Hi, we need a floor-mounted six-axis handling robot arm with its own gripper, for plants that build batteries for electric cars. Today people with hoists lift the aluminium trays out of racks and tip them into welding jigs. It's slow, and trays get bent. The trays are 1,460 x 1,160 mm, 68 mm deep and 42 kg, and can be gripped along the two outer edges 1,460 mm apart. The arm must present them at any angle and serve stations all round it. We expect to sell 1,000 a year.

It has to carry 300 kg, gripper included, at 2,700 mm from the turning axis to the wrist centre, with the gripper hanging down at that reach. Allow for a load centre 250 mm in front of the tool flange and 150 mm off its axis. Keep at least 100 kg of the 300 free for heavier trays. Every axis should do 90°/s or better, positions should repeat within 0.1 mm, and the load must stay up when power is cut. Motors, gears and electrics need IP65.

The arm without gripper must stay under 1,400 kg for our customers' cranes. Their floor plates are fixed: eight M24 anchors at 340/280 and 280/340 mm from the centre, and two 20 mm pins at 285/285 on one diagonal. The tool flange is ISO 9409-1-160 with M12 threads. Our 400 V controller cabinet exists already, and the cell builder brings 24 V and 6 bar air to the gripper. I'd like to build arm and gripper for about €35,000. How you make it and who supplies it is up to you.

**Design reasoning**

## What 300 kg at 2,700 mm does to each axis

I split the reach into 475 mm from A1 to A2, a 1,155 mm link, and a forearm 1,060 mm long with a 180 mm offset. A2 stops with the link 5° above level, which leaves 475 + 1,155 x cos 5° + √(1,060² + 180²) = 2,701 mm; a link of 1,150 mm would miss the reach by 4 mm. The flange lies 240 mm beyond the wrist centre.

- **A2**, gripper down and the load centre 150 mm further out: 300 x 9.81 x 2.375 m = 7.0 kN m. I estimate the links at another 5.5, so 12.5 kN m.
- **A3**, in the same pose: 300 x 9.81 x 1.225 = 3.6 kN m, plus about 1.1 for the wrist: 4.7 kN m.
- **A4 and A5**: the load centre is up to √(490² + 150²) = 512 mm away: 1.5 kN m.
- **A6**: 300 x 9.81 x 0.15 = 0.44 kN m.

## Choices that set the layout

| Question | Chosen | Loses, and why |
|---|---|---|
| Who carries the 12.5 kN m at A2? | Gas-hydraulic cylinder, 7.7 kN m | Drive alone: twice the reducer and motor. Steel spring, preloaded to half its force: 40 kN at 400 mm of deflection stores 8 kJ, about 40 kg of wire at 700 MPa; I estimate the whole cylinder at 35 kg |
| Where do the wrist motors sit? | Behind the elbow | At the wrist, 3 x 13 kg add 0.4 kN m to A3 and bring cables into the wrist |
| First stage of A4 and A5? | Toothed belts | Spur gears at the same 164.7 mm centres need hardened wheels 214 mm across, in grease; the large pulleys are 151 mm over their flanges and run dry |
| How does A1 stop? | Finger pushes a loose block | A fixed block takes its own width out of the circle |

## Holding up the link

The cylinder pivots on the column's tail and pulls a 195 mm crank on the link. Bore 56 and rod 32 leave 1,659 mm². Three 0.75 litre accumulators give 200 bar with the link upright and 239 bar with it forward: 1,659 x 23.9 = 40 kN, on a lever of 193 mm. With the link upright the pull passes through A2 and gives no torque, as wanted. A2's drive is left with about 4.8 kN m.

## Six drives from two motors

Cost decides this: three equal main motors and three equal wrist motors, each with a brake. Each axis has a cycloidal reducer at the joint, so play ahead of it is divided by its ratio. The reducer's own bearings carry the joint; at A5 a ball bearing on the far side helps.

| Axis | Needed, kN m | Rated / peak, kN m | Total ratio | Speed |
|---|---|---|---|---|
| A1 | acceleration only | 5.5 / 13.5 | 257 | 105°/s |
| A2 | 4.8 | 6.1 / 17.5 | 267 | 101°/s |
| A3 | 4.7 | 4.9 / 12.25 | 252 | 107°/s |
| A4 | 1.5 | 2.1 / 5.0 | 220 | 140°/s |
| A5 | 1.5 | 2.1 / 5.0 | 241 | 113°/s |
| A6 | 0.44 | 1.1 / 2.7 | 154 | 180°/s |

A1 turns roughly 3,700 kg m² at full reach, so 13,500 / 3,700 = 3.6 rad/s² and full speed in about 0.5 s. The main brake holds 45 x 267 = 12 kN m at A2.

The A2 and A3 motors sit in the link's hubs. Twenty-one M16 screws on a 135 mm radius join the link to A2's carrier. At peak torque each takes 17,500 / 0.135 / 21 = 6.2 kN, against about 19 kN of friction.

## Three shafts through one forearm

The wrist motors stand in a row and drive three concentric shafts. The outer one turns the hollow A4 reducer. The middle one ends in a mitre pair for A5. The inner one goes through a smaller mitre pair, a spur pair and a third mitre pair to A6. A bronze ring steadies the inner shaft part-way along. The A6 spur pair at the rear runs in grease under a cover, so the belts stay dry. The outer motors slide 1 mm either way to tension their belts.

A4 also turns the A5 and A6 shafts, and A5 the A6 shaft. The controller corrects for that.

## Iron where it must be stiff, aluminium where it is lifted

Base, column and link are ductile iron, more than twice as stiff as aluminium. Taken as a plain box of 250 x 150 mm with 13 mm walls, the link sees up to 25.2 kN m / 633 cm³ = 40 MPa when the cylinder's 7.7 kN m adds to A2's peak. Its sloped corners and core holes raise that, but GJS-400, a common grade, endures about 120 MPa even when notched, three times as much. The forearm and wrist housing are aluminium, because A2 and A3 lift them.

| Pieces | Material | Process |
|---|---|---|
| Base, column, link, wrist body, swing housing | ductile iron | sand cast, milled |
| Forearm, wrist housing, gear case, resolver box | aluminium A356 | sand cast, milled |
| Spur and mitre gears | 16MnCr5 | turned, teeth hobbed or milled, hardened, ground |
| Belt pulleys | C45 | turned, grooves milled, seats ground |
| Connecting shafts, pivot pins, tool flange | 42CrMo4 | sawn or turned; shafts and pins ground |
| Cylinder barrel; eyes and manifold | S355; cast steel | sawn tube; castings welded on, except the screwed rod eye |
| Covers (except the milled spur cover) and brackets | steel or aluminium sheet | laser cut, some bent |
| Gripper beams | 6063-T6 | extruded, sawn, drilled |
| Beam pads | 5052-H32 | stamped |

At 1,000 a year sand casting needs only patterns and core boxes, and it makes hollow links in one piece. It asks for 1.5° of draft and 3 mm of stock on most machined faces. Two 110 mm openings in the link support its core and later give access to the cable clips. Only the beam pads, at 56,000 a year, justify a press tool.

## A frame that closes on the tray's edges

Two 1,250 mm main beams carry four 1,440 mm cross beams. Internal webs take the through bolts. Eight bought toggle clamps of 120 N m pull the tray against the edges of cheek plates. At the jaw's tip, 100 mm from the pivot, that is 1.2 kN each, or 9.6 kN on a tray weighing 0.41 kN. Whether the tray's thin walls take that on 6 mm plate edges without a dent has to be tried on a real tray; if not, the cheeks need wider rests.

## Cables inside up to the elbow, none in the wrist

Six motor cables, the data cable and the earth lead enter at the base. They rise through A1's hollow reducer and twist there over 1,020 mm. The harness passes A2 and A3 through bores of 42 and 30 mm in their carriers, then loops outside the forearm to the wrist motors. A board in the column reads all six resolvers, so one data cable serves them.

## Building and servicing

Column and A1 reducer go onto the base first, then link, forearm and A3. The wrist drive is built on the bench and slid into the forearm as one unit, with the belts looped slack. The swing housing, gear case and wrist motors follow, then the harness, counterbalance and gripper. A motor comes off with four screws and two plugs. The counterbalance must be let down at its filling valve before a pivot pin is drawn. Either job can drop the arm, as a brake leaves with its motor, and without the cylinder A2 sees up to 2.94 x 2.735 + 5.5 = 13.5 kN m, wrist straight out, on a brake of 12. With A2's motor off, the charged cylinder can also throw an arm without gripper upward, 7.7 kN m against 5.5. So before release A2 and A3 need bolted locks that hold the loaded arm with neither brake nor cylinder, and the bare arm against the cylinder's pull. That need is missed: where the locks bolt to column, link and forearm, and in which pose, has to be worked out for 13.5 kN m at A2 and 5.8 at A3.

While a wrist motor is off, nothing else holds the gripper, so it rests on a stand: two bought steel trestles, 1.2 m long and for 500 kg each, are to go with every robot; they aren't in the model yet. The tray is put down first. Then the cross beams are lowered onto the trestles, 450 mm either side of the flange.

## Check against the brief

- **300 kg at 2,700 mm, gripper down:** the torque is met by calculation on every axis but A3, whose margin of 0.2 kN m is smaller than the likely error of the estimated masses, so it is to be tested, once the masses have been worked out from the model; the reducers' bearings under tilting load are to be checked against their maker's limits and tested. The reach is met at the end of A2's range, with the link 5° above level and about 2° short of its buffer: 475 + 1,155 x cos 5° + 1,075 = 2,701 mm.
- **Load centre 250/150 mm:** met at A4 and A5 with 1.5 of 2.1 kN m, and at A6 with 0.44 of 1.1; to be tested at A3, with 4.7 of 4.9.
- **100 kg spare:** met by estimate; gripper and tray weigh about 150 kg.
- **90°/s:** met; the slowest axis does 101°/s.
- **Any angle, stations all round:** met by the axes' ranges; A1 turns ±185°, A4 and A6 ±350°, A5 ±122.5°. With this gripper on, the controller stops A5 a little past a right angle, before the beams meet the forearm.
- **Repeat within 0.1 mm:** to be tested.
- **Load stays up without power:** met by calculation for the arm, as every motor has a brake. With the cylinder charged they hold 12 kN m against 13.5 - 7.7 = 5.8 at A2, 45 x 252 = 11.3 against 5.8 at A3, and at least 20 x 154 = 3.1 against 1.5 in the wrist. It is missed while A2's or A3's motor is off or the counterbalance is let down, as the model doesn't have the bolted locks. Whether the clamps hold the tray without air and 24 V is to be tested before release. Their toggles lock past dead centre, and each valve has two coils, so that it stays as it is when the 24 V fails; one with a return spring would switch over and could open the clamps.
- **IP65:** to be tested. It covers motors, gear rooms, plugs and resolver box; the cable ways in base, column and link are open to the air. The gripper's valve terminal and sensor have no rating yet and must be ordered to IP65.
- **Under 1,400 kg:** met by estimate at 1,190 kg, added up link by link.
- **Floor plate, tool flange, tray, 24 V and air:** met, with eight 26 mm holes at 340/280 and 280/340 mm, two of 20 mm at 285/285, eleven M12 threads on a 160 mm circle, clamps set for 1,460 x 68 mm, 24 V valves and 6 bar cylinders.
- **400 V cabinet:** the motors are for 400 V. The buyer must still say whether the cabinet gives peaks of 55 A for A1 to A3 and 24 A for A4 to A6, and reads the resolver board.
- **1,000 a year:** processes chosen for it; whether foundry and reducer maker can deliver that many is still to be asked.
- **€35,000:** not costed; that needs quotes for reducers, motors and castings before release. Two motor types, sand castings, dry belts and the smaller A2 drive serve it.

Trade-offs I accept:

- With the wrist straight out at full reach, A3 sees 2.94 x 1.585 + 1.1 = 5.8 kN m. That is above its rated 4.9, so it is for short moves only.
- With the link fully back, the wrist can meet the column's lifting bracket; the controller bars that corner.
- Some cast and sawn edges have to be filed by hand before painting.

design.py (build123d, millimetres) builds the pieces and their assembly, and ends with product, the parts list, where each made piece names the folder of its shop programs. Its other words: bodies: what moves as one, the first standing still; joins: how the copies of a body hold; joints: a tree, each at 0 in the pose drawn; loops: pins that close a linkage; couples: gears, screws, belts and cables; followers: pushed along until they touch; springs: their two ends; order: each copy with the way it comes from, and how far; show: about six seconds of the product at work; stands: false if it is held, hung or bolted down; mounted: what a wall, door or bench holds; pushed: stays until it is moved on; yearly: how many are made in a year; spec: the ratings, loads, sizes and flows of such a product; drives: what moves each axis; tools: tool points with their payload; harnesses: wires and cables with their ends, holds and runs, cut to length. Part 1 of 5:

FILE: design.py
"""Six-axis handling robot, 300 kg at 2700 mm, with a frame gripper that holds a battery tray."""
import math
from bisect import bisect
from functools import cache
from itertools import accumulate
from types import SimpleNamespace as Sizes

from build123d import *


# ---------------------------------------------------------------- axes and pose
SHOULDER_OUT, LINK_LENGTH, ELBOW_OFFSET, ARM_LENGTH, FLANGE_OUT = 475, 1155, 180, 1060, 240
SHOULDER_HIGH = 780  # above the foot
BASE_TURN, LINK_LEAN, ARM_RISE = -40, 39.4, 34.3
A2_POSE, A3_POSE = -90 - LINK_LEAN, 90 + LINK_LEAN - ARM_RISE

# ---------------------------------------------------------------- shop practice
STOCK, DRAFT, EDGE = 3, 1.5, 0.5  # machining stock on castings, their draft, the break on turned edges
RUN, TIGHT = 0.06, 0.03  # what a running fit takes off a shaft, and a shrink fit adds to it
NARROW = 0.02  # interference of a bearing ring; a gear that shares its seat with a bearing is bored this much smaller
BOND = 0.03  # play of a bearing ring that slides into its seat and is held by retaining compound
SEAT_PLAY, SNUG = 0.1, 0.02  # what a milled seat has over the bought spigot's size; what a motor's shaft and pilot have under theirs
DRILL_POINT, COVER_THICK, GASKET = 140, 3, 0.5
PITCH = {3: 0.5, 4: 0.7, 5: 0.8, 6: 1, 8: 1.25, 10: 1.5, 12: 1.75, 16: 2, 20: 2.5, 24: 3}
CLEAR = {3: 3.4, 4: 4.5, 5: 5.5, 6: 6.6, 8: 9, 10: 11, 12: 13.5, 16: 17.5, 20: 22, 24: 26}
CENTRE = [(0, 0)]


def polar(radius, angle, about=(0, 0)):
    return about[0] + radius * math.cos(math.radians(angle)), about[1] + radius * math.sin(math.radians(angle))


def ring(radius, count, first=0, about=(0, 0)):
    return [polar(radius, first + k * 360 / count, about) for k in range(count)]


def grid(xs, ys):
    return [(x, y) for x in xs for y in ys]


def shifted(spots, x, y=0):
    return [(a + x, b + y) for a, b in spots]


# ---------------------------------------------------------------- motors; flanges to IEC 60072, FF215 and FF165
MAIN_MOTOR = Sizes(square=192, corner=244, body=198, length=242, flange=14, pilot=180, circle=215, screw=12, hole=CLEAR[12], shaft=32, shaft_length=58, key=10, stator=164, rotor=106)
WRIST_MOTOR = Sizes(square=146, corner=188, body=178, length=233, flange=12, pilot=130, circle=165, screw=10, hole=12, shaft=24, shaft_length=42, key=8, stator=124, rotor=78)
PILOT_HIGH, KEY_HIGH, SOCKET_BACK, SOCKET_OUT, SOCKET_APART = 3.5, 3, 50, 17, 20
RESOLVER_D = 52
POWER_PLUG, RESOLVER_PLUG = Sizes(thread=23, d=28, length=62), Sizes(thread=17, d=21, length=52)

# ---------------------------------------------------------------- cycloidal reducers, their insides
# front, seat and length count from the output face; grams: case, output, input, bearing and seal; ports for oil: on which diameter, how far back, at what angles
# input_seal: the lip seal on a wrist reducer's input shaft; seals_at: where each one's dry face lies
A1_REDUCER = Sizes(output=400, body=440, nose=526, flange=526, front=73, seat=100, length=135, bore=136, bearing=20,
                   case_screw=16, case_spots=ring(244, 16, 87), screw=16, spots=ring(170, 18), grams=(56000, 66000, 3800, 2900, 45), ports=(526, 26, [278]))
A2_REDUCER = Sizes(output=304, body=345, nose=345, flange=410, front=47, seat=72, length=140, bore=50, bearing=24,
                   case_screw=12, case_spots=ring(190, 24, 7.5), screw=16, cable=polar(122, 30), cable_bore=42, grams=(22000, 58000, 1500, 2800, 35), ports=(410, 60, [75, 240]),
                   spots=[polar(135, side + k) for side in (45, 135, 225, 315) for k in (-30, -18, -6, 6, 18, 30) if side + k > 45])
A3_REDUCER = Sizes(output=282, body=306, nose=306, flange=350, front=45, seat=67, length=125, bore=50, bearing=20,
                   case_screw=10, case_spots=ring(165, 24, 7.5), screw=16, cable=polar(119, 207), cable_bore=30, grams=(11800, 41000, 1500, 1250, 32), ports=(350, 55, [0, 180]),
                   spots=[polar(122, side + k) for side in (45, 135, 225, 315) for k in (-26, -13, 0, 13, 26) if not 190 < side + k < 220])
A4_REDUCER = Sizes(output=236, body=226, nose=264, flange=296, front=52, seat=66, length=115, bore=64, bearing=14,
                   case_screw=8, case_spots=ring(140, 24, 7.5), screw=10, spots=ring(106, 16, 0), grams=(10500, 14500, 1000, 620, 27), ports=(264, 42, [15, 165]),
                   input_seal=(64, 80, 8), seals_at=(-115, -40))
A5_REDUCER = Sizes(output=180, body=204, nose=204, flange=250, front=10, seat=22, length=78, bore=36, bearing=12,
                   case_screw=8, case_spots=ring(114, 20, 9), screw=10, spots=[polar(76, k) for k in range(-110, 111, 20)], grams=(4900, 11000, 950, 480, 21),
                   input_seal=(35, 47, 7), seals_at=(0,))
A6_REDUCER = Sizes(output=150, body=176, nose=176, flange=222, front=14, seat=26, length=56, bore=24, bearing=10,
                   case_screw=8, case_spots=ring(100, 16, 11.25), screw=10, spots=ring(62, 12, 15), grams=(3100, 5700, 420, 340, 17),
                   input_seal=(26, 37, 7), seals_at=(-56,))
INPUT_SEAL, SEAL_BACK = (50, 72, 8), 10
SPIGOT_RING = Sizes(bore=INPUT_SEAL[1] - 5, at=4, slot=4.2)  # the O-ring between the link and the A2 or A3 carrier
DOWEL = Sizes(d=12, deep=15)
A1_DOWEL = Sizes(out=244, turn=171.75, slot=14)  # in a radial slot, it clocks the A1 case, whose input gear must stand under the motor
A1_DOWEL_AT = polar(A1_DOWEL.out, A1_DOWEL.turn)
REAR_SEAL, A1_NECK = Sizes(section=12, wide=5), 150
OIL_PORT, A1_FILL_PORT = Sizes(thread=10, deep=10, seat=18, sunk=0.5, way=5), (10, 120)
REGISTER = 5  # depth of the recess that centres a casting on a reducer's output
NOTCH_WIDE, NOTCH_ROOT, A1_LID, A1_TUBE, A1_CASE_BACK, A5_LID = 36, 228, 20, 84, 15, 9

# ---------------------------------------------------------------- base frame; its X points at the connector plate
FOOT, FOOT_HIGH, FOOT_RING, FOOT_WIDE = 754, 35, 700, 210
ANCHORS = [(sx * a, sy * b) for sx in (1, -1) for sy in (1, -1) for a, b in ((340, 280), (280, 340))]  # M24
BASE_PINS = [(-285, 285), (285, -285)]
A1_FACE, BASE_DECK, BASE_WALL, CONE_TOP, CONE_FOOT = 285, 257, 13, 492, 650
PANEL_OUT, PANEL_WIDE, PANEL_HIGH, PANEL_MID, PANEL_THICK, BOX_HIGH = 455, 370, 225, 152, 6, 272
PANEL_SPOTS = grid((-172, 0, 172), (PANEL_MID - 100, PANEL_MID + 100))
MOTOR_SOCKET, DATA_SOCKET, EARTH_STUD, LOCK_WASHER = (-95, 175), (40, 100), (115, 100), 0.8
SOCKET_SPOTS = grid((-55, 55), (-18, 18))
CHANNEL = Sizes(inner=316, near=329, far=385, outer=415, half=28, travel=24.5, floor=308, lip=338, top=388, block=7, cover=8)  # half, travel, block: degrees
CHANNEL_SPOTS = [polar(401, k) for k in (-24, -8, 8, 24)]
SLEEVE_D, SLEEVE_BORE, SLEEVE_TOP, SLEEVE_COLLAR = 130, 118, 450, (146, 5)
BASE_CLIP, BASE_EARTH = (230, 0, 95), (230, 100)

# ---------------------------------------------------------------- rotating column; rows: x, half width, bottom, widest line, top, fullness below and above
COLUMN_ROWS = [(-480, 160, 585, 790, 970, 4, 5), (-400, 170, 510, 780, 950, 4, 6), (-300, 180, 450, 770, 905, 4, 7), (-200, 186, 425, 760, 868, 4, 8), (0, 188, 420, 750, 842, 4, 8),
               (150, 186, 440, 750, 838, 4, 8), (250, 178, 490, 750, 838, 4, 8), (330, 162, 540, 750, 840, 4, 7), (400, 138, 590, 755, 840, 4, 5), (455, 108, 650, 755, 818, 3.5, 4), (490, 70, 715, 755, 785, 3, 3)]
COLUMN_WALL, RING_HIGH, NECK_TOP, DRUM_D, DRUM_BACK = 11, 45, 590, 430, 185
COLUMN_FOOT = A1_FACE + A1_REDUCER.seat
SHOULDER_AT, TAIL_AT, TAIL_BOSS = (-SHOULDER_OUT, SHOULDER_HIGH), (410, 772), 124
RIM_TOP, RIM_WIDE, MOUTH_FRONT, MOUTH_REAR, MOUTH_HALF = 860, 12, -285, 340, 154
A1_MOTOR_AT, MOTOR_SHELF, BOX_SHELF = (-165, 0), 695, 795
A2_STOPS, A2_STOP_R, A2_STOP_OUT = ((92, 112), (248, 303)), 252, 254  # degrees about A2
FINGER_PAD, FINGER_WIDE = 278, 52
FINGER_FOOT, FINGER_SPOTS = 124, grid((-50, -27, 27, 50), (408,))
FINGER = [(-FINGER_PAD, 428), (-300, 428), (-300, 383), (-378, 383), (-378, 345), (-300, 345), (-300, 318), (-FINGER_PAD, 318)]
A1_GAUGE_AT = (-289, 0)
LIFT_SCREW, LIFT = (372, 0), Sizes(thick=12, radius=20, wide=80, foot=86, high=142, screw=58)
SIDE_PADS = [(205, 700), (192, 592), (285, 638), (358, 682)]
SIDE_PAD_OUT = 186

# ---------------------------------------------------------------- link arm; X from A2 to A3, Z outward from the robot's middle plane
HUB_FACE, HUB_FLOOR, LINK_PARTING, LINK_WALL = 262, 290, 283, 13
SHOULDER_POCKET, ELBOW_POCKET, ELBOW_HUB = 302, 272, 148
# rows: x, rear edge, front edge, outer face, then how far the rear and the front slope come in, and where they begin
LINK_ROWS = [(-162, -34, 34, 308, 14, 14, 296, 296), (-143, -84, 84, 314, 16, 60, 298, 297), (-117, -131, 118, 335, 16, 170, 308, 298), (-84, -192, 143, 398, 20, 260, 355, 299),
             (-60, -229, 155, 423, 16, 290, 392, 300), (-35, -254, 162, 425, 12, 270, 398, 301), (0, -265, 166, 425, 10, 210, 400, 303), (60, -249, 168, 425, 12, 120, 396, 315),
             (130, -216, 168, 425, 18, 55, 385, 340), (200, -181, 165, 423, 26, 32, 372, 358), (270, -147, 161, 421, 30, 26, 364, 365), (350, -128, 155, 419, 30, 28, 362, 365),
             (500, -124, 145, 417, 26, 40, 362, 360), (700, -124, 131, 415, 24, 46, 362, 352), (880, -124, 126, 410, 20, 50, 360, 345), (980, -130, 132, 398, 14, 38, 358, 340),
             (1070, -142, 143, 372, 8, 16, 346, 338),
             *((LINK_LENGTH + x, -y, y, 352 - x / 7, 750 / y, 750 / y, 334 - x / 7, 334 - x / 7) for x, y in (polar(ELBOW_HUB, a) for a in (90, 72, 56, 41, 26, 12)))]
CRANK_AT, FORK, FORK_TOP, PIN_D = (0, -195), (315, 395), 423, 50
FORK_PLAY = 0.8  # a side: the fork stays as cast
CRANK_PIN_D, OVAL, OVAL_TURN = PIN_D - SNUG, (115, 68, 4), 36
OVAL_PIN_SPOTS, OVAL_LINK_SPOTS = grid((-16, 16), (0,)), grid((-45, 45), (0,))
LINK_PADS, PAD_TOP = grid((388, 748), (-34, 34)), 426
HATCHES, HATCH_D, HATCH_COVER = [(330, 0), (830, 0)], 110, 150  # core holes on the inner face
HATCH_SPOTS, LINK_CLIPS, LINK_CLIP_SEAT = ring(66, 4, 45), shifted(HATCHES, 0, -20), 368
A2_BUFFER_AT, A3_BUFFER_AT, BUFFER_D = (0, -238), polar(202, 97, (LINK_LENGTH, 0)), 40
STOP_PIN = Sizes(collar={"A2": 11, "A3": 5}, neck=28, ring=20, lip_d=33, lip=2.5)  # steel pins under the buffer rings take the drive's peak torque
A2_GAUGE_AT, BUFFER_SEAT = polar(178, 120), HUB_FACE + 4

# ---------------------------------------------------------------- forearm; X from A3 to the wrist, Y toward the link, rows as for the column
ARM_REAR, ARM_FRONT, ARM_WALL, REAR_WALL = -205, 572, 12, 22
ARM_ROWS = [(ARM_REAR - STOCK, 234, 95, 255, 326, 3.2, 9), (-130, 232, 25, 255, 327, 2.8, 8), (0, 219, -50, 250, 326, 2.6, 6.5), (130, 200, -70, 238, 326, 2.6, 5), (200, 188, -28, 226, 327, 2.5, 4.2),
            (265, 178, 12, 214, 328, 2.4, 3.6), (340, 168, 25, 200, 329, 2.2, 3), (460, 156, 28, 185, 331, 2, 2.3), (ARM_FRONT + STOCK, 152, 27, ELBOW_OFFSET, 333, 2, 2)]
ELBOW_DRUM, ELBOW_BACK, ELBOW_HATCH, ELBOW_RECESS, SCOOP_D = 364, 150, 170, 226, 456
ELBOW_SPOTS, GROMMET = ring(97, 6), Sizes(d=66, hole=56, bore=46, lip=27)
A3_STOP, A3_STOP_R, A3_STOP_OUT, A3_GAUGE_AT, OIL_BOSS_AT = (80, 134), 204, 254, polar(216, 53), polar(232, 20)
EAR = [(-150, 110), (-280, 104), (-296, 30), (-286, -55), (-255, -134), (-120, -110)]
EAR_HOLES, EAR_THICK = [(-241, 64), (-244, -8), (-223, -82)], 30
ARM_PADS, ARM_PAD_TOP = grid((-25, 345), (-85, 85)), 352
ARM_SPOTS, ARM_BORE, ARM_REGISTER = ring(127, 12), 224, 284

# ---------------------------------------------------------------- wrist drive, all of it
MODULE, BACKLASH, MITRE_ROOT = 2.5, 0.2, -1.38
WHEEL_TEETH, PINION_TEETH, A6_WHEEL_TEETH, A6_PINION_TEETH, SIDE_WHEEL_TEETH, SIDE_PINION_TEETH = 56, 30, 36, 18, 56, 26
BELT = Sizes(pitch=8, wide=20, back=2.2, cord=0.69, apart=164.7, take_up=1)  # A4 and A5: 680-8M-20; each motor slides by take_up either way before its screws are tightened
PULLEY = Sizes(groove=2.6, tip=1, flange=2, rim=5)  # grooves to ISO 13050, H8M; the pinion's flange guides the belt's rear edge, the wheel's its front edge
MOTOR_RISE = MODULE * (A6_WHEEL_TEETH + A6_PINION_TEETH) / 2
MOTOR_APART = math.sqrt(BELT.apart ** 2 - MOTOR_RISE ** 2)
WRIST_MOTORS = {axis: (side * MOTOR_APART, ELBOW_OFFSET + MOTOR_RISE) for axis, side in (("A4", -1), ("A5", 1), ("A6", 0))}
STAGE = {"A4": (-134, -113), "A5": (-158, -137), "A6": (-180, -163)}  # where the two belts and the spur pair lie along the forearm
PINION_BACK, SET_SCREW_AT, NEEDLE = ARM_REAR + 6, ARM_REAR + 16, Sizes(d=26, long=16)
STEADY = Sizes(at=420, long=20)  # an oil-filled plain bearing in the honed bore of the A5 shaft; it halves the A6 shaft's span, against the belts' pull and against whirl
A4_SHAFT = Sizes(stock=51, d=50, bore=42, rear=-96, front=700, seats=(36, 55))
A5_SHAFT = Sizes(stock=36, d=35 - NARROW, bore=25.6, rear=-142, front=1021, seats=(42, 39))
A6_SHAFT = Sizes(stock=21, d=20 - NARROW, bore=0, rear=-194, front=1043, seats=(50, 40))
LARGE_MITRE = Sizes(module=3.5, teeth=21, face=13, back=64, hub=50, bore=A5_SHAFT.d, recess=38)
SMALL_MITRE = Sizes(module=3.25, teeth=13, face=7.5, back=36, hub=32, bore=A6_SHAFT.d, recess=0)
BEARINGS = {"6004": (20, 42, 12), "6007": (35, 62, 14), "6010": (50, 80, 16), "61812": (60, 78, 10), "SL045010": (50, 80, 40)}
THRUST_BEARING = A6_SHAFT.rear + A6_SHAFT.seats[0] - BEARINGS["6004"][2]  # where the bearing in the A5 wheel begins; a circlip behind it takes the A6 mitre gear's thrust
CIRCLIP = Sizes(thick=1.75, groove=44.5, slot=1.85, wide=4.1, lug=5.9, hole=2.5, gap=7.1)  # DIN 472, 42 x 1.75
A5_HUB = Sizes(d=52, rear=-162)
SPUR_COVER = Sizes(rear=ARM_REAR + REAR_WALL, front=-159.5, floor=2, room=3, gap=0.75)  # keeps the grease on the spur pair and off the belts; gap: round the A5 wheel's hub
SPUR_COVER_SIDE = [(-55, 23), (-23, 55), (48, 55), (100, 18)]  # from the shafts' axis, X toward the A6 motor
SPUR_COVER_SPOTS, SPUR_COVER_SCREW_SEAT = grid((42,), (-44, 44)), SPUR_COVER.rear - 7

# ---------------------------------------------------------------- wrist; origin at its centre, X toward the flange, Z along A5 toward the side cover
A4_FACE, A5_FACE, A6_FACE = -300, -72, 220
HOUSING_D, HOUSING_FRONT = 302, ARM_LENGTH + A4_FACE - A4_REDUCER.seat
NECK = [(256, A4_FACE - REGISTER - STOCK), (256, -273), (186, -266), (150, -250), (134, -232), (128, -170), (106, -110), (102, 0)]  # diameter, x
NECK_FLANGE, HEAD_D, HEAD_TOP, HEAD_FLANGE, HEAD_FLANGE_TOP, NECK_BORE = -275, 106, 66, 192, -54, 84
DOME_R, DOME_MID, DOME_HIGH = 158, -100, 95
SWING_ROWS = [*((-x, y, DOME_MID - DOME_HIGH * y / DOME_R, DOME_MID, DOME_MID + y * 0.9, 2, 2) for x, y in (polar(DOME_R, a) for a in (7, 20, 35, 50, 70, 90))),
              (50, 151, -190, -92, 72, 2, 2), (100, 136, -171, -66, 98, 2, 2), (145, 125, -145, -28, 114, 2, 2), (180, 123, -129, -6, 122, 2, 2), (217, 122, -123, 0, 123, 2, 2)]
BARREL_REAR, BARREL_FLOOR, BARREL_FRONT, DOME_PAD = 149, 163, 214, 160
DOME_PLUG, A4_GAUGE_AT, MITRE_WAY, A6_CAP_SEAT = (-16, -34), polar(108, 11.25), 50, 7
SIDE_AT = (MODULE * (SIDE_WHEEL_TEETH + SIDE_PINION_TEETH) / 2, 0)
CASE = Sizes(radius=88, half=52, nose=33, bottom=-38, under=70, floor=98, top=125, gears=(101, 121), cover=5)
CASE_SPOTS = grid((-38, 38), (-22, 22, 62))
COVER_SPOTS = [*(polar(81.5, k) for k in (70, 115, 158, 202, 245, 290)), (88, 58), (88, -58), (138, 38), (138, -38)]
TOOL_FLANGE = Sizes(d=200, recess=100, circle=160, screw=12)  # ISO 9409-1-160-11-M12
TOOL_PIN, *TOOL_SPOTS = ring(TOOL_FLANGE.circle / 2, 12)

# ---------------------------------------------------------------- counterbalance; Z from the rear pivot toward the rod eye, X up
ROD_PLANE, BARREL_D, BARREL_BORE, ROD_D, ROD_THREAD = 355, 72, 56, 32, 24  # bore and rod
REAR_EYE, ROD_EYE = Sizes(d=150, wide=72, neck=76, reach=85), Sizes(d=104, wide=40, neck=44, reach=85)
MANIFOLD = Sizes(collar=408, rear=452, front=484, ring=112, collar_d=90, wide=40, top=124, bottom=-160)
PORTS = [(100, -1), (-106, -1), (-136, 1)]  # height of each accumulator, and the way it points
GLAND_D, GLAND_FRONT, GLAND_SPOTS = 96, 506, ring(38, 6, 30)
ROD_LENGTH, PISTON_LONG, ROD_STUD = 470, 48, 28  # from the eye's centre to the piston
ACCUMULATOR = Sizes(d=120, length=132, neck=30, thread=20, stud=14)
PLUG_STUD = 12
FILLING_VALVE = Sizes(at=76, face=17.5, thread=10, stud=8)  # on the side toward the column
# Nitrogen at 180 bar, then oil to 200 bar with the link upright. At A2 = -5 that gives 239 bar (257 in a fast move), 40 kN and 7.7 kN m.
BELLOWS_END, FOLDS = 658, (124, 124, 112, 96, 90, 86, 82, 76)
BELLOWS_VENT = 6  # under each of the two large folds
CAP_D, CAP_TOP, CAP_SPOTS, BREATHER_AT = 132, 400, grid((0,), (-13, 13)), 102
ROD_SEAL, ROD_SEAL_AT, PISTON_SEAL = (32, 38, 4.5), 488, (46, 56, 7)

# ---------------------------------------------------------------- resolver box and cable holders
BOX = Sizes(at=(205, 0), long=146, wide=214, high=48, wall=7, floor=6, lid=3, rebate=(3.5, 2), foam=3)
BOX_SPOTS, LID_SPOTS = grid((-50,), (-60, 60)) + grid((59,), (30,)), grid((-66, 66), (-100, 100))
BOARD = Sizes(at=11, long=84, wide=180, thick=1.6, stand=10)
BOARD_SPOTS, BOARD_PLUGS = grid((-8, 37), (-85, 0, 85)), [24 * k for k in range(-3, 4)]
HEADER_ROW = 9.7 - BOARD.long / 2
DATA_PEGS = shifted(grid((-4.32,), (-2.35, 2.35)), HEADER_ROW, BOARD_PLUGS[-1])  # pegs of the data header, Molex Micro-Fit 3.0 43045-0800
GLAND_HIGH = 22
DATA_NETS = ["+24V", "GND", "TX_P", "TX_N", "RX_P", "RX_N", "GND", "GND"]
TRUNK_D, LIMB_D, BRANCH_D = 33, 29, 24  # the harness up to A2, in the link arm, and beyond A3
SHELF_CLIP_SCREW, RISER_SPOTS, COLUMN_EARTH = (-205, 108), grid((112,), (-46, -18)), (112, 96)
RISER = Sizes(thick=5, radius=6, wide=50, foot=103, high=65, clip=45)
CLIP_WIDE, CLIP_BAND, CLIP_LIFT = 20, 3, 7
STRAP_SPOTS, STRAP_CLIP, STRAP_THICK = grid((-150, -90), (135,)), (-240, 107), 5

# ---------------------------------------------------------------- gripper; origin on the tool flange, X along the main beams
BEAM, BEAM_CORNER, BEAM_WALL, BEAM_BACK = 80, 10, 6, 20
BEAM_WEB = (7.5, 10)
MAIN_LONG, MAIN_APART, CROSS_LONG, CROSS_AT, STATION = 1250, 180, 1440, (-525, -225, 225, 525), 150
MAIN_MID, CROSS_MID = BEAM_BACK + BEAM / 2, BEAM_BACK + BEAM * 1.5
PAD, PAD_HOLE, PAD_SPOTS, CROSS_PADS = (74, 34, 3), 5, grid((-20, 0, 20), (0,)), (400, 520, 640)
ADAPTER_D, ADAPTER_HIGH, ADAPTER_SPOTS = 250, 40, ring(114, 8, 22.5)
CENTRE_PLATE, CENTRE_SPOTS = (280, 2 * MAIN_APART - BEAM, 40), (-115, -70, 70, 115)
CROSSING_SPOTS = [(-18, -18), (18, 18)]
GUSSET = Sizes(thick=5, radius=6, foot=56, bolt=38, leg=36)
CHEEK = [(500, 112), (735, 112), (760, 185), (826, 185), (826, 250), (745, 250), (738, 265), (670, 265), (640, 205), (500, 168)]
CHEEK_THICK, CHEEK_BOLTS, CLAMP_BOLTS = 6, [(575, CROSS_MID), (690, CROSS_MID)], [(782, 200), (812, 200)]
CLAMP_AT, CLAMP_OPEN = (797, 232), 45  # the clamp arm's pivot, and its swing in degrees
BAR = Sizes(long=420, deep=40, high=60, wall=4, back=273, middle=405)
JAW, JAW_SPOTS = Sizes(wide=64, high=28), grid((-14, 14), (0,))
JAW_SECTION = [(20, 0), (20, JAW.high), (-40, JAW.high), (-105, 14), (-105, 3), (-100, 0)]
CLAMP_PORTS, CLAMP_PORT_OUT = (-168, -61), 42
SENSOR_OUT, SENSOR_HIGH, SENSOR_AIM, SENSOR_ARM_WIDE = 110, 28, 47, 40  # it looks past the cross beam at the tray's end member; degrees from the flange's axis
VALVE_PORTS, VALVE_PORT_OUT, VALVE_PORT_HIGH, VALVE_SOCKET = (22, 40, 58, 76), 48, -46, -76
HOSE_CLIP = Sizes(foot=20, bore=12, high=14)
TRAY = Sizes(long=1460, wide=880, back=265, front=333, rail=70)  # the workpiece

# ================================================================ features
FEATURES = []  # the machined features of the pieces built so far, in order, for their programs


def feature(kind, **sizes):
    FEATURES.append(Sizes(kind=kind, **sizes))


def spun(points):
    """A solid of revolution about Z through (diameter, z) points."""
    points = [p for p, q in zip(points, [*points[1:], points[0]]) if p != q]
    return Solid.revolve(Face(Wire.make_polygon([(d / 2, 0, z) for d, z in points])), 360, Axis.Z)


def placed(shape, plane, spots):
    return [shape.moved(plane.location * Pos(*spot)) for spot in spots]


def rod(d, z0, z1, plane=Plane.XY, spots=CENTRE, mode=Mode.ADD):
    add(placed(spun([(0, z0), (d, z0), (d, z1), (0, z1)]), plane, spots), mode=mode)


def boss(d, root, tip, plane=Plane.XY, spots=CENTRE, mode=Mode.ADD):
    """A cast boss with draft, d across at its tip."""
    wide = d + 2 * abs(tip - root) * math.tan(math.radians(DRAFT))
    add(placed(spun([(0, root), (wide, root), (d, tip), (0, tip)]), plane, spots), mode=mode)


def inset(face, by):
    """The outline of lines and arcs, drawn in all round."""
    edges = face.outer_wire().order_edges()
    side = 1 if face.is_inside(edges[0] @ 0.5 + (edges[0] % 0.5).rotate(Axis.Z, 90) * 0.1) else -1
    inward = [[(edge % t).rotate(Axis.Z, 90 * side) for t in (0, 0.5, 1)] for edge in edges]
    starts = [edge @ 0 + (n[0] + m[2]) * (by / (1 + n[0].dot(m[2]))) for edge, n, m in zip(edges, inward, [inward[-1], *inward])]
    return Wire([Edge.make_line(a, b) if edge.geom_type == GeomType.LINE else Edge.make_three_point_arc(a, edge @ 0.5 + n[1] * by, b)
                 for edge, n, a, b in zip(edges, inward, starts, [*starts[1:], starts[0]])])


def prism(shape, z0, z1, plane=Plane.XY, mode=Mode.ADD, draft=0):
    """A sketch extruded from z0 to z1; with draft it narrows toward z1."""
    for face in shape.faces():
        if draft:
            solid = Solid.make_loft([inset(face, 0), inset(face, abs(z1 - z0) * math.tan(math.radians(draft))).moved(Pos(0, 0, z1 - z0))], ruled=True)
        else:
            solid = Solid.extrude(face, (0, 0, z1 - z0))
        add(solid.moved(plane.location * Pos(0, 0, z0)), mode=mode)


def block(xs, ys, zs, mode=Mode.ADD):
    add(Solid.make_box(*(abs(b - a) for a, b in (xs, ys, zs)), Plane((min(xs), min(ys), min(zs)))), mode=mode)


def seat(name, d, mouth, floor, plane=Plane.XY, spots=CENTRE, inner=0, lead=0, kind="seat"):
    """A round face, recess or bore, cut from mouth to floor. inner: the diameter that stays; lead: the chamfer of a fit."""
    way = math.copysign(1, mouth - floor)
    add(placed(spun([(inner, floor), (d, floor), (d, mouth - way * lead), (d + 2 * lead, mouth), (inner, mouth)]), plane, spots), mode=Mode.SUBTRACT)
    feature(kind, name=name, plane=plane, spots=spots, d=d, mouth=mouth, floor=floor, inner=inner, lead=lead)


def pocket(name, shape, mouth, floor, plane=Plane.XY):
    prism(shape, floor, mouth, plane, Mode.SUBTRACT)
    feature("pocket", name=name, plane=plane, shape=shape, mouth=mouth, floor=floor)


def contour(name, shape, mouth, floor, plane=Plane.XY):
    """What stays of a block when this outline is milled from mouth to floor."""
    prism(shape, floor, mouth, plane)
    feature("contour", name=name, plane=plane, shape=shape, mouth=mouth, floor=floor)


def point(d):
    return d / 2 / math.tan(math.radians(DRILL_POINT / 2))


def drilled(name, d, mouth, floor, plane=Plane.XY, spots=CENTRE, kind="drill"):
    way = math.copysign(1, mouth - floor)
    add(placed(spun([(0, floor - way * point(d)), (d, floor), (d, mouth), (0, mouth)]), plane, spots), mode=Mode.SUBTRACT)
    feature(kind, name=name, plane=plane, spots=spots, d=d, mouth=mouth, floor=floor)


def tapped(name, d, mouth, floor, plane=Plane.XY, spots=CENTRE, pitch=None):
    """A thread from mouth to floor; its core hole goes two pitches further."""
    way, pitch = math.copysign(1, mouth - floor), pitch or PITCH[d]
    core, end = d - pitch, floor - way * 2 * pitch
    add(placed(spun([(0, end - way * point(core)), (core, end), (core, floor), (d, floor), (d, mouth), (0, mouth)]), plane, spots), mode=Mode.SUBTRACT)
    feature("tap", name=name, plane=plane, spots=spots, d=d, mouth=mouth, floor=floor, pitch=pitch)


def steps(z, *rest):
    """A stepped profile from z on, through (diameter, the z where it ends)."""
    starts = [z, *(end for _, end in rest)]
    return [p for start, (d, end) in zip(starts, rest) for p in ((d, start), (d, end))]


def broken(profile, side):
    """The profile with its square outer corners chamfered. side: 1 outside, -1 in a bore."""
    far = -1e3 * side
    around, out = [(far, profile[0][1]), *profile, (far, profile[-1][1])], []
    for (d0, z0), (d, z), (d1, z1) in zip(around, around[1:], around[2:]):
        if z0 == z and d1 == d and (d - d0) * side > 3 * EDGE:
            out += [(d - 2 * EDGE * side, z), (d, z + EDGE)]
        elif z1 == z and d0 == d and (d - d1) * side > 3 * EDGE:
            out += [(d, z - EDGE), (d - 2 * EDGE * side, z)]
        else:
            out.append((d, z))
    return out


def turned(outside, inside=None):
    """A turned body: its outside and its bore as (diameter, z) points with z rising."""
    outside, inside = broken(outside, 1), inside and broken(inside, -1)
    add(spun(outside + (inside[::-1] if inside else [(0, outside[-1][1]), (0, outside[0][1])])))
    feature("turn", outside=outside, inside=inside)


def groove(d, root, z0, z1):
    add(spun([(d, z0), (root, z0), (root, z1), (d, z1)]), mode=Mode.SUBTRACT)
    feature("groove", d=d, root=root, z0=z0, z1=z1)


# ---------------------------------------------------------------- outlines
def outline(points, radius=0):
    with BuildSketch() as sketch:
        area = sum(a[0] * b[1] - a[1] * b[0] for a, b in zip(points, [*points[1:], points[0]]))
        Polygon(*(points if area > 0 else points[::-1]), align=None)
        if radius:
            fillet(sketch.vertices(), radius)
    return sketch.sketch


def oblong(xs, ys, radius=0):
    return outline([(xs[0], ys[0]), (xs[1], ys[0]), (xs[1], ys[1]), (xs[0], ys[1])], radius)


def sector(near, far, first, last, radius=0, about=(0, 0)):
    with BuildSketch() as sketch:
        with BuildLine():
            for r in (near, far):
                ThreePointArc(*(polar(r, a, about) for a in (first, (first + last) / 2, last)))
            for a in (first, last):
                Line(polar(near, a, about), polar(far, a, about))
        make_face()
        if radius:
            fillet(sketch.vertices(), radius)
    return sketch.sketch


def oval_outline(long, wide):
    """A four-centre oval."""
    a, b, tip = long / 2, wide / 2, wide * 0.3
    flank = ((a - tip) ** 2 + b * b - tip * tip) / (2 * (b - tip))
    x, y = polar(tip, math.degrees(math.atan2(flank - b, a - tip)), (a - tip, 0))
    with BuildSketch() as sketch:
        with BuildLine():
            for s in (1, -1):
                ThreePointArc((s * x, -s * y), (s * a, 0), (s * x, s * y))
                ThreePointArc((s * x, s * y), (0, s * b), (-s * x, s * y))
        make_face()
    return sketch.sketch


def resolver_nets(axis):
    return ["EXC_P", "EXC_N", f"SIN{axis}", "VMID", f"COS{axis}", "VMID", f"TEMP{axis}", "GND"]


def clip_reach(d):
    """From a cable clip's screw to the middle of its loop."""
    return d / 2 + 16


# ---------------------------------------------------------------- sculpted bodies
def even(rows, count):
    """Rows at even steps, on curves that pass through the given ones and never overshoot them."""
    gaps = [math.hypot(b[0] - a[0], max(abs(v - u) for u, v in zip(a[1:4], b[1:4]))) for a, b in zip(rows, rows[1:])]
    rates = [[(v - u) / h for u, v in zip(a, b)] for a, b, h in zip(rows, rows[1:], gaps)]
    slopes = [rates[0], *([2 * p * q / (p + q) if p * q > 0 else 0 for p, q in zip(a, b)] for a, b in zip(rates, rates[1:])), rates[-1]]
    run, out = [0, *accumulate(gaps)], []
    for i in range(count):
        s = i * run[-1] / (count - 1)
        k = min(bisect(run, s), len(gaps)) - 1
        t, h = (s - run[k]) / gaps[k], gaps[k]
        out.append([(1 + 2 * t) * (1 - t) ** 2 * a + t * (1 - t) ** 2 * h * p + t * t * (3 - 2 * t) * b + t * t * (t - 1) * h * q
                    for a, b, p, q in zip(rows[k], rows[k + 1], slopes[k], slopes[k + 1])])
    return out


def oval_section(x, half, z0, mid, z1, below, above):
    """A section that is symmetric about the parting at y = 0, and falls away from it with draft."""
    slope, points = math.tan(math.radians(DRAFT)), []
    for high, power in ((z0 - mid, below), (z1 - mid, above)):
        fine = []
        for k in range(201):
            c, s = polar(1, k * 90 / 200)
            y, z = (v / (abs(c) ** power + s ** power) ** (1 / power) for v in (s, c))
            fine.append(Vector(x, half * y, mid + z * (high - math.copysign(slope * half * y, high))))
        chords = [b - a for a, b in zip(fine, fine[1:])]
        run = [0, *accumulate(a.length + a.get_angle(b) * half / 120 for a, b in zip(chords, [*chords[1:], chords[-1]]))]
        marks = [(bisect(run, run[-1] * k / 8) - 1, run[-1] * k / 8) for k in range(8)]
        points.append([fine[i] + chords[i] * ((s - run[i]) / (run[i + 1] - run[i])) for i, s in marks])
    poles = [*points[0], Vector(x, half, mid), *points[1][::-1]]
    knots = [0, 0, *range(len(poles) - 1), len(poles) - 2, len(poles) - 2]
    return Wire([Edge.make_bspline(side, knots, 2) for side in (poles, [Vector(x, -p.Y, p.Z) for p in poles[::-1]])])


def hull(rows, wall=0, count=16):
    """A smooth body along X through rows; with wall, the room inside it."""
    rows = [(x, half - wall, z0 + wall, mid, z1 - wall, *full) for x, half, z0, mid, z1, *full in rows]
    return Solid.make_loft([oval_section(*row) for row in even(rows, count)])


def link_section(x, rear, front, top, rear_in, front_in, rear_knee, front_knee, floor=HUB_FACE, parting=LINK_PARTING):
    """A crowned outer face between two slopes, on sides that have draft both ways from the parting."""
    lean = 0.03 * max(1, 260 / (front - rear))
    corners = [(rear, parting, 0), (rear + lean * (rear_knee - parting), rear_knee, 22), (rear + rear_in, top, 12), ((rear + rear_in + front - front_in) / 2, top + (front - front_in - rear - rear_in) / 45, 70),
               (front - front_in, top, 12), (front - lean * (front_knee - parting), front_knee, 22), (front, parting, 0), (front - lean * 25, floor, 10), (rear + lean * 25, floor, 10)]
    points, edges, ends = [Vector(x, y, z) for y, z, _ in corners], [], []
    for k, (p, (*_, leg)) in enumerate(zip(points, corners)):
        ends.append([p + (q - p) * (leg / math.hypot((q - p).length, leg / 0.45)) for q in (points[k - 1], points[(k + 1) % len(points)])])
    for k, (p, (a, b)) in enumerate(zip(points, ends)):
        edges += [Edge.make_bezier(a, p, b)] * bool(corners[k][2]) + [Edge.make_line(b, ends[(k + 1) % len(ends)][0])]
    return Wire(edges)


# ================================================================ castings: the outer body, the room that the core leaves, then the machining
SIDE = Plane.XZ  # spots are (x, z); heights run toward -Y
END = Plane.YZ  # spots are (y, z); heights run along X


@cache
def base_skin():
    with BuildPart() as skin:
        with BuildSketch() as foot:
            Rectangle(FOOT * 1.32, FOOT_WIDE, rotation=45)
            Rectangle(FOOT * 1.32, FOOT_WIDE, rotation=-45)
            Rectangle(FOOT, FOOT, mode=Mode.INTERSECT)
            Circle(FOOT_RING / 2)
            fillet(foot.vertices().filter_by(lambda v: abs(v.Y) > 1), 25)
        prism(foot.sketch, -STOCK, FOOT_HIGH, draft=DRAFT)
        top = A1_FACE + REGISTER + STOCK
        add(spun([(0, 0), (CONE_FOOT + 30, 0), (CONE_FOOT + 22, FOOT_HIGH + 1), (CONE_FOOT - 6, FOOT_HIGH + 14), (CONE_TOP + 18, top - 24), (CONE_TOP + 1, top - 14), (CONE_TOP, top), (0, top)]))
        for turn in (45, 135, 225, 315):  # buttresses down to the feet
            faces = [oblong((150, out), (-half, half), 22).face().moved(Rot(0, 0, turn) * Pos(0, 0, z)) for out, half, z in ((378, 98, FOOT_HIGH - 5), (262, 84, top - 32))]
            add(Solid.make_loft([face.outer_wire() for face in faces], ruled=True))
        prism(oblong((150, PANEL_OUT + 14), (-PANEL_WIDE / 2 - 14, PANEL_WIDE / 2 + 14), 16), -STOCK, BOX_HIGH, draft=DRAFT)  # connector housing
        split(bisect_by=END.offset(PANEL_OUT + STOCK), keep=Keep.BOTTOM)
        c = CHANNEL
        prism(sector(c.inner - 2, c.outer + 3, -c.half, c.half, 8), BOX_HIGH - 10, c.lip, draft=DRAFT)  # channel of the trailing stop
        prism(sector(c.far + 1, c.outer, 0.6 - c.half, c.half - 0.6, 6), c.lip, c.top + STOCK, draft=DRAFT)
        prism(sector(c.near + STOCK, c.far - STOCK, 0.5 - c.travel, c.travel - 0.5, 10), c.lip, c.floor + STOCK, mode=Mode.SUBTRACT, draft=DRAFT)
    return skin.part


@cache
def base_room():
    with BuildPart() as room:
        deck = BASE_DECK - STOCK
        add(spun([(0, -STOCK), (CONE_FOOT - 2 * BASE_WALL, -STOCK), (CONE_FOOT - 2 * BASE_WALL - 2, FOOT_HIGH), (CONE_TOP + 6, deck - 12), (CONE_TOP - 24, deck),
                  (SLEEVE_D - 2 * STOCK, deck), (SLEEVE_D - 2 * STOCK - 2, A1_FACE + 30), (0, A1_FACE + 30)]))
        prism(oblong((-PANEL_WIDE / 2 + 6, PANEL_WIDE / 2 - 6), (14, BOX_HIGH - 20), 20), 200, PANEL_OUT - 18, END)
        prism(oblong((-PANEL_WIDE / 2 + 26, PANEL_WIDE / 2 - 26), (PANEL_MID - 86, PANEL_MID + 86), 20), PANEL_OUT - 20, PANEL_OUT + 30, END)
        c = CHANNEL
        prism(sector(c.near + STOCK, c.far + 5, -c.travel, c.travel, 10), BOX_HIGH - 40, c.floor - 16, draft=DRAFT)  # hollow under the stop channel
        x, _, z = BASE_CLIP
        prism(oblong((x - 20, x + 20), (z - STOCK, z + 22), 5), -22, -260, SIDE, Mode.SUBTRACT)  # arm for the cable clip
    return room.part


@cache
def make_base_frame():
    c, top = CHANNEL, A1_FACE + REGISTER
    with BuildPart() as base:
        add(base_skin())
        add(base_room(), mode=Mode.SUBTRACT)
        pocket("foot", oblong((-FOOT / 2 - 20, PANEL_OUT + 30), (-FOOT / 2 - 20, FOOT / 2 + 20), 42), -STOCK, 0)
        seat("anchor holes", CLEAR[24], 0, FOOT_HIGH + 2, spots=ANCHORS)
        drilled("locating holes", 20, 0, FOOT_HIGH + 2, spots=BASE_PINS, kind="ream")
        seat("screw seats", 28, BASE_DECK - STOCK - 1, BASE_DECK, spots=A1_REDUCER.spots)
        x, _, z = BASE_CLIP
        seat("clip and earth seats", 46, z - STOCK - 1, z, spots=[(x, clip_reach(TRUNK_D)), BASE_EARTH])
        tapped("clip and earth screws", 8, z, z + 16, spots=[(x, clip_reach(TRUNK_D)), BASE_EARTH])
        seat("deck", CONE_TOP + 12, top + STOCK, top)
        seat("A1 register", A1_REDUCER.output + SEAT_PLAY, top, A1_FACE, lead=1)
        seat("sleeve seat", SLEEVE_COLLAR[0], A1_FACE, A1_FACE - SLEEVE_COLLAR[1])
        seat("sleeve bore", SLEEVE_D, A1_FACE - SLEEVE_COLLAR[1], BASE_DECK - STOCK - 1, lead=1)
        drilled("carrier screws", CLEAR[16], A1_FACE, BASE_DECK - 1, spots=A1_REDUCER.spots)
        seat("anchor seats", 46, FOOT_HIGH + 1, FOOT_HIGH - 2, spots=ANCHORS)
        pocket("cover face", sector(c.far - 20, c.outer + 20, -c.half - 3, c.half + 3, 12), c.top + STOCK, c.top)
        pocket("stop channel", sector(c.near, c.far, -c.travel, c.travel, 11), c.top, c.floor)
        tapped("cover screws", 8, c.top, c.top - 15, spots=CHANNEL_SPOTS)
        pocket("panel face", oblong((-PANEL_WIDE / 2 - 40, PANEL_WIDE / 2 + 40), (-30, BOX_HIGH + 30), 42), PANEL_OUT + STOCK, PANEL_OUT, END)
        tapped("panel screws", 6, PANEL_OUT, PANEL_OUT - 13, END, PANEL_SPOTS)
    return base.part


def column_mouth(more=0):
    """The opening in the column's top: square ahead, round behind."""
    half = MOUTH_HALF + more
    with BuildSketch() as mouth:
        Polygon((MOUTH_FRONT - more, -half), (MOUTH_REAR + more, -half), (MOUTH_REAR + more, half), (MOUTH_FRONT - more, half), align=None)
        fillet(mouth.vertices().group_by(Axis.X)[-1], half - 14)
        fillet(mouth.vertices().group_by(Axis.X)[0], 45 + more)
    return mouth.sketch


def column_neck(wall=0):
    """The cone that leads from the round foot into the narrower body."""
    radius, foot = A1_REDUCER.flange / 2 - wall, COLUMN_FOOT + RING_HIGH
    return Solid.make_loft([Wire([Edge.make_ellipse(a, b, Plane.XY.offset(z))]) for a, b, z in ((radius - 2, radius - 3, foot), (radius - 10, radius - 56, foot + 60), (radius - 40, radius - 112, NECK_TOP))])


@cache
def column_skin():
    with BuildPart() as skin:
        add(hull(COLUMN_ROWS))
        rod(A1_REDUCER.flange, COLUMN_FOOT - STOCK, COLUMN_FOOT + RING_HIGH)
        add(column_neck())
        face = HUB_FACE - A2_REDUCER.seat + STOCK
        drum = spun([(0, face), (DRUM_D - 6, face), (DRUM_D + 4, 0), (DRUM_D - 6, 10 - DRUM_BACK), (0, -DRUM_BACK - 12)])
        add(placed(drum.fillet(40, [e for e in drum.edges().filter_by(GeomType.CIRCLE) if e.arc_center.Z < -1]), SIDE, [SHOULDER_AT]))
        prism(column_mouth(RIM_WIDE), RIM_TOP - 75, RIM_TOP)
        boss(TAIL_BOSS, 0, ROD_PLANE - REAR_EYE.wide / 2, SIDE, [TAIL_AT])
        boss(TAIL_BOSS + 9, 0, -145, SIDE, [TAIL_AT])
        boss(40, 120, SIDE_PAD_OUT + STOCK, SIDE, SIDE_PADS[:1])
        boss(40, 60, SIDE_PAD_OUT + STOCK, SIDE, SIDE_PADS[1:])
        for first, last in A2_STOPS:
            for out in (A2_STOP_OUT, -30):
                prism(sector(DRUM_D / 2 - 16, A2_STOP_R + 6, first - 1.4, last + 1.4, 10, SHOULDER_AT), 0, out, SIDE, draft=DRAFT)
        for side in (1, -1):  # pads for the stop finger and the lifting bracket
            prism(oblong((-FINGER_PAD - STOCK, -240), (COLUMN_FOOT + 2, COLUMN_FOOT + RING_HIGH - 2), 4), 0, side * (FINGER_FOOT / 2 + 2), SIDE, draft=DRAFT)
            prism(oblong((MOUTH_REAR + 4, 402), (800, RIM_TOP + 2 * STOCK), 4), 0, side * 44, SIDE, draft=DRAFT)
    return skin.part


@cache
def column_room():
    with BuildPart() as room:
        add(hull(COLUMN_ROWS[:-1], COLUMN_WALL + 1, 14))
        rod(DRUM_D - 8, HUB_FACE - A2_REDUCER.seat - 33, 300, SIDE, [SHOULDER_AT], Mode.SUBTRACT)  # ring for the A2 case screws
        rod(TAIL_BOSS - 6, 85, 300, SIDE, [TAIL_AT], Mode.SUBTRACT)  # inner collar of the counterbalance's boss
        tail = TAIL_BOSS + 9 - 2 * (COLUMN_WALL + 2)  # hollow of the boss on the far side
        add(placed(spun([(0, 40), (tail, 40), (tail, -122), (tail - 20, -132), (0, -132)]), SIDE, [TAIL_AT]))
        rod(38, SIDE_PAD_OUT - 40, SIDE_PAD_OUT, SIDE, SIDE_PADS, Mode.SUBTRACT)
        rod(52, RIM_TOP - 48, RIM_TOP, spots=[LIFT_SCREW], mode=Mode.SUBTRACT)
        add(placed(spun([(0, 40), (78, 40), (78, 205), (PIN_D - 3 * STOCK, 235), (PIN_D - 3 * STOCK, ROD_PLANE), (0, ROD_PLANE)]), SIDE, [TAIL_AT]))
        add(column_neck(COLUMN_WALL + 5))
        rod(A1_REDUCER.body - 2 * STOCK, COLUMN_FOOT - 40, COLUMN_FOOT + RING_HIGH + 12)
        face, bore, wide = HUB_FACE - A2_REDUCER.seat, A2_REDUCER.body - 2 * STOCK, DRUM_D - 2 * COLUMN_WALL - 6
        add(placed(spun([(0, face + 40), (bore - 4, face + 40), (bore, face - 30), (wide, face - 48), (wide, 50 - DRUM_BACK), (wide - 50, 22 - DRUM_BACK), (0, 2 - DRUM_BACK)]), SIDE, [SHOULDER_AT]))
        prism(column_mouth(), RIM_TOP - 90, 1000)
        block((A1_MOTOR_AT[0] - 102, A1_MOTOR_AT[0] + 102), (-200, 200), (MOTOR_SHELF - 20, MOTOR_SHELF + STOCK), Mode.SUBTRACT)
        block((BOX.at[0] - 110, BOX.at[0] + 80), (-200, 200), (BOX_SHELF - 12, BOX_SHELF + STOCK), Mode.SUBTRACT)
    return room.part

@cache
def make_rotating_column():
    face, tail = HUB_FACE - A2_REDUCER.seat, ROD_PLANE - REAR_EYE.wide / 2 - STOCK
    with BuildPart() as column:
        add(column_skin())
        add(column_room(), mode=Mode.SUBTRACT)
        seat("A1 face", A1_REDUCER.flange + 30, COLUMN_FOOT - STOCK, COLUMN_FOOT, inner=A1_REDUCER.body - 60)
        seat("A1 bore", A1_REDUCER.body + SEAT_PLAY, COLUMN_FOOT, COLUMN_FOOT + 36, lead=1)
        tapped("A1 case screws", 16, COLUMN_FOOT, COLUMN_FOOT + 27, spots=[(x, -y) for x, y in A1_REDUCER.case_spots])
        drilled("A1 dowel", DOWEL.d, COLUMN_FOOT, COLUMN_FOOT + DOWEL.deep + 2, spots=[A1_DOWEL_AT], kind="ream")
        seat("A2 face", A2_REDUCER.flange + 4, A2_STOP_OUT + 1, face, SIDE, [SHOULDER_AT])
        seat("A2 bore", A2_REDUCER.body + SEAT_PLAY, face, face - 72, SIDE, [SHOULDER_AT], lead=1)
        tapped("A2 case screws", 12, face, face - 23, SIDE, shifted(A2_REDUCER.case_spots, *SHOULDER_AT))
        seat("tail face", TAIL_BOSS + 12, tail + STOCK, tail, SIDE, [TAIL_AT])
        seat("pivot bore", PIN_D, tail, tail - 75, SIDE, [TAIL_AT], lead=1)
        seat("side pads", 46, SIDE_PAD_OUT + STOCK + 2, SIDE_PAD_OUT, SIDE, SIDE_PADS)
        tapped("side pads", 16, SIDE_PAD_OUT, SIDE_PAD_OUT - 24, SIDE, SIDE_PADS)
        pocket("motor face", oblong((A1_MOTOR_AT[0] - 108, A1_MOTOR_AT[0] + 112), (-104, 134), 33), MOTOR_SHELF + STOCK, MOTOR_SHELF)
        seat("motor pilot", MAIN_MOTOR.pilot + SEAT_PLAY, MOTOR_SHELF, MOTOR_SHELF - 21, spots=[A1_MOTOR_AT], lead=1)
        tapped("motor screws", 12, MOTOR_SHELF, MOTOR_SHELF - 24, spots=ring(MAIN_MOTOR.circle / 2, 4, 45, A1_MOTOR_AT))
        tapped("clip screw", 8, MOTOR_SHELF, MOTOR_SHELF - 23, spots=[SHELF_CLIP_SCREW])
        pocket("box face", oblong((BOX.at[0] - 130, BOX.at[0] + 80), (-112, 112), 12), BOX_SHELF + STOCK, BOX_SHELF)
        tapped("box screws", 6, BOX_SHELF, BOX_SHELF - 15, spots=shifted(BOX_SPOTS, *BOX.at))
        tapped("bracket and earth screws", 8, BOX_SHELF, BOX_SHELF - 15, spots=[*RISER_SPOTS, COLUMN_EARTH])
        pocket("bracket face", oblong((MOUTH_REAR - 20, 420), (-60, 60), 12), RIM_TOP + 2 * STOCK, RIM_TOP + STOCK)
        tapped("bracket screw", 20, RIM_TOP + STOCK, RIM_TOP - 32, spots=[LIFT_SCREW])
        pocket("finger face", oblong((-FINGER_PAD - 26, -FINGER_PAD), (-85, 85), 11), COLUMN_FOOT, COLUMN_FOOT + RING_HIGH - 1)
        tapped("finger screws", 12, -FINGER_PAD, 17 - FINGER_PAD, END, FINGER_SPOTS)
    return column.part


def fork_gap():
    """The room in which the counterbalance's rod swings."""
    x, y = CRANK_AT
    return outline([(x + 18, y + 58), (x - 98, y + 118), (x - 150, y + 70), (x - 150, y - 110), (x + 150, y - 110), (x + 190, y - 34)], 24)


def elbow_pocket():
    with BuildSketch() as sketch:  # round, drawn out toward the link's inside for the cables
        with BuildLine():
            radius, at = ELBOW_POCKET / 2, (LINK_LENGTH, 0)
            ThreePointArc(polar(radius, 128, at), polar(radius, 0, at), polar(radius, -128, at))
            for side in (1, -1):
                ThreePointArc(polar(radius, 128 * side, at), polar(radius + 9, 152 * side, at), polar(radius + 27, 172 * side, at))
            ThreePointArc(polar(radius + 27, 172, at), polar(radius + 32, 180, at), polar(radius + 27, -172, at))
        make_face()
    return sketch.sketch


@cache
def link_skin():
    with BuildPart() as skin:
        add(Solid.make_loft([link_section(*row) for row in even(LINK_ROWS, 48)]))
        boss(A2_REDUCER.output + 12, HUB_FACE + 14, HUB_FACE - REGISTER - STOCK)
        boss(A3_REDUCER.output + 5, HUB_FACE + 14, HUB_FACE - STOCK, spots=[(LINK_LENGTH, 0)])
        boss(HATCH_COVER + 4, HUB_FACE + 6, HUB_FACE - STOCK - 1, spots=HATCHES)
        for x, y in LINK_PADS:  # kite-shaped accessory pads
            along, across = math.copysign(1, x - LINK_LENGTH / 2), math.copysign(1, y)
            prism(outline([(x + along * a, y + across * b) for a, b in ((-26, -24), (18, -12), (24, 26), (-18, 12))], 6), PAD_TOP - 16, PAD_TOP + STOCK, draft=DRAFT)
        x, y = A3_BUFFER_AT
        lugs = [outline([(x - 40, 136), (x + 42, 136), (x + 24, y + 26), (x - 24, y + 26)], 12), sector(152, 194, 113, 127, 8), outline([polar(152, 218), polar(152, 233), polar(268, 226), polar(268, 223)], 5)]
        for lug, high in zip(lugs, (16, 16, 7)):  # for the A3 buffer, the A2 gauge cartridge and the A2 pointer
            for z in (HUB_FACE + 2, LINK_PARTING + high):
                prism(lug, LINK_PARTING, z, draft=DRAFT)
    return skin.part


@cache
def link_room():
    w, floor = LINK_WALL, HUB_FLOOR + STOCK
    rows = [(x, max(rear + w, -135), front - w, top - w, rear_in, front_in, rear_knee - 5, front_knee - 5, HUB_FACE + w if 250 < x < 900 else floor + 4, 315)
            for x, rear, front, top, rear_in, front_in, rear_knee, front_knee in LINK_ROWS if 150 < x < 1000]
    rows = [(85, -85, 105, 385, 20, 50, 355, 335, floor + 4, 315), *rows, (1060, -92, 92, 362, 12, 14, 340, 335, floor + 4, 315)]
    with BuildPart() as room:
        add(Solid.make_loft([link_section(*row) for row in even(rows, 20)]))
        prism(elbow_pocket(), HUB_FACE, floor, mode=Mode.SUBTRACT)  # full floor under the A3 motor and the carrier's screws
        rod(SHOULDER_POCKET, floor, 450)
        prism(elbow_pocket(), floor, 450)
        prism(fork_gap(), *FORK)
        boss(HATCH_D, HUB_FACE + 25, HUB_FACE - 30, spots=HATCHES)
        boss(24, PAD_TOP, LINK_CLIP_SEAT - STOCK, spots=LINK_CLIPS, mode=Mode.SUBTRACT)  # posts for the cable clips
        prism(oblong((LINK_PADS[0][0] - 14, LINK_PADS[0][0] + 14), (-50, 50), 10), PAD_TOP - 32, PAD_TOP, mode=Mode.SUBTRACT)
        prism(oblong((LINK_PADS[-1][0] - 14, LINK_PADS[-1][0] + 14), (-50, 50), 10), PAD_TOP - 32, PAD_TOP, mode=Mode.SUBTRACT)
    return room.part


def oval_spots(spots):
    return [polar(x, OVAL_TURN, CRANK_AT) for x, _ in spots]


@cache
def make_link_arm():
    with BuildPart() as link:
        add(link_skin())
        add(link_room(), mode=Mode.SUBTRACT)
        seat("A2 rim", A2_REDUCER.output + 24, HUB_FACE - REGISTER - STOCK, HUB_FACE - REGISTER)
        seat("A2 register", A2_REDUCER.output + SEAT_PLAY, HUB_FACE - REGISTER, HUB_FACE, lead=1)
        seat("A3 face", A3_REDUCER.output + 10, HUB_FACE - STOCK, HUB_FACE, spots=[(LINK_LENGTH, 0)])
        for x, reducer in ((0, A2_REDUCER), (LINK_LENGTH, A3_REDUCER)):
            seat("seal bore", INPUT_SEAL[1], HUB_FACE, HUB_FLOOR + STOCK + 1, spots=[(x, 0)], lead=1)
            drilled("carrier screws", CLEAR[16], HUB_FACE, HUB_FLOOR + STOCK + 1, spots=shifted(reducer.spots, x))
            seat("cable way", reducer.cable_bore, HUB_FACE, HUB_FLOOR + STOCK + 1, spots=shifted([reducer.cable], x))
            tapped("motor screws", 12, HUB_FACE, HUB_FLOOR + STOCK + 4, spots=ring(MAIN_MOTOR.circle / 2, 4, 0, (x, 0)))
            seat("motor face", MAIN_MOTOR.corner + 2, HUB_FLOOR + STOCK, HUB_FLOOR, spots=[(x, 0)])
            seat("motor pilot", MAIN_MOTOR.pilot + SEAT_PLAY, HUB_FLOOR, HUB_FLOOR - 4, spots=[(x, 0)], lead=0.5)
            seat("screw seats", 26, HUB_FLOOR + STOCK + 1, HUB_FLOOR, spots=shifted(reducer.spots, x))
        seat("hatch faces", HATCH_COVER + 12, HUB_FACE - STOCK - 1, HUB_FACE - 1, spots=HATCHES)
        tapped("hatch screws", 6, HUB_FACE - 1, HUB_FACE + 18, spots=[spot for at in HATCHES for spot in shifted(HATCH_SPOTS, *at)])
        seat("clip seats", 30, LINK_CLIP_SEAT - STOCK, LINK_CLIP_SEAT, spots=LINK_CLIPS)
        tapped("clip screws", 8, LINK_CLIP_SEAT, LINK_CLIP_SEAT + 16, spots=LINK_CLIPS)
        seat("stop pin seats", BUFFER_D, HUB_FACE - 2, BUFFER_SEAT, spots=[A2_BUFFER_AT, A3_BUFFER_AT])
        tapped("A2 stop screw", 16, BUFFER_SEAT, BUFFER_SEAT + 28, spots=[A2_BUFFER_AT])
        drilled("A3 stop screw", CLEAR[16], BUFFER_SEAT, LINK_PARTING + 13, spots=[A3_BUFFER_AT])
        seat("lug eye", 34, LINK_PARTING + 17, LINK_PARTING + 12, spots=[A3_BUFFER_AT])
        seat("gauge seat", 20, LINK_PARTING + 17, LINK_PARTING + 14, spots=[A2_GAUGE_AT])
        tapped("gauge cartridge", 8, LINK_PARTING + 14, LINK_PARTING, spots=[A2_GAUGE_AT])
        pocket("plate seat", oval_outline(OVAL[0] + 2, OVAL[1] + 2).moved(Pos(*CRANK_AT) * Rot(0, 0, OVAL_TURN)), FORK_TOP + 8, FORK_TOP - 3)
        seat("pin bore, outer", PIN_D, FORK_TOP - 3, FORK[1] - 1, spots=[CRANK_AT], lead=1)
        seat("pin bore, inner", PIN_D - 0.8, HUB_FACE - 1, FORK[0] + 1, spots=[CRANK_AT])
        seat("pin bore, inner", PIN_D, FORK[0] + 1, FORK[0] - 34, spots=[CRANK_AT], kind="bored")
        tapped("plate screws", 8, FORK_TOP - 3, FORK_TOP - 18, spots=oval_spots(OVAL_LINK_SPOTS))
        seat("pads", 76, PAD_TOP + STOCK, PAD_TOP, spots=LINK_PADS)
        tapped("pads", 10, PAD_TOP, PAD_TOP - 18, spots=LINK_PADS)
    return link.part
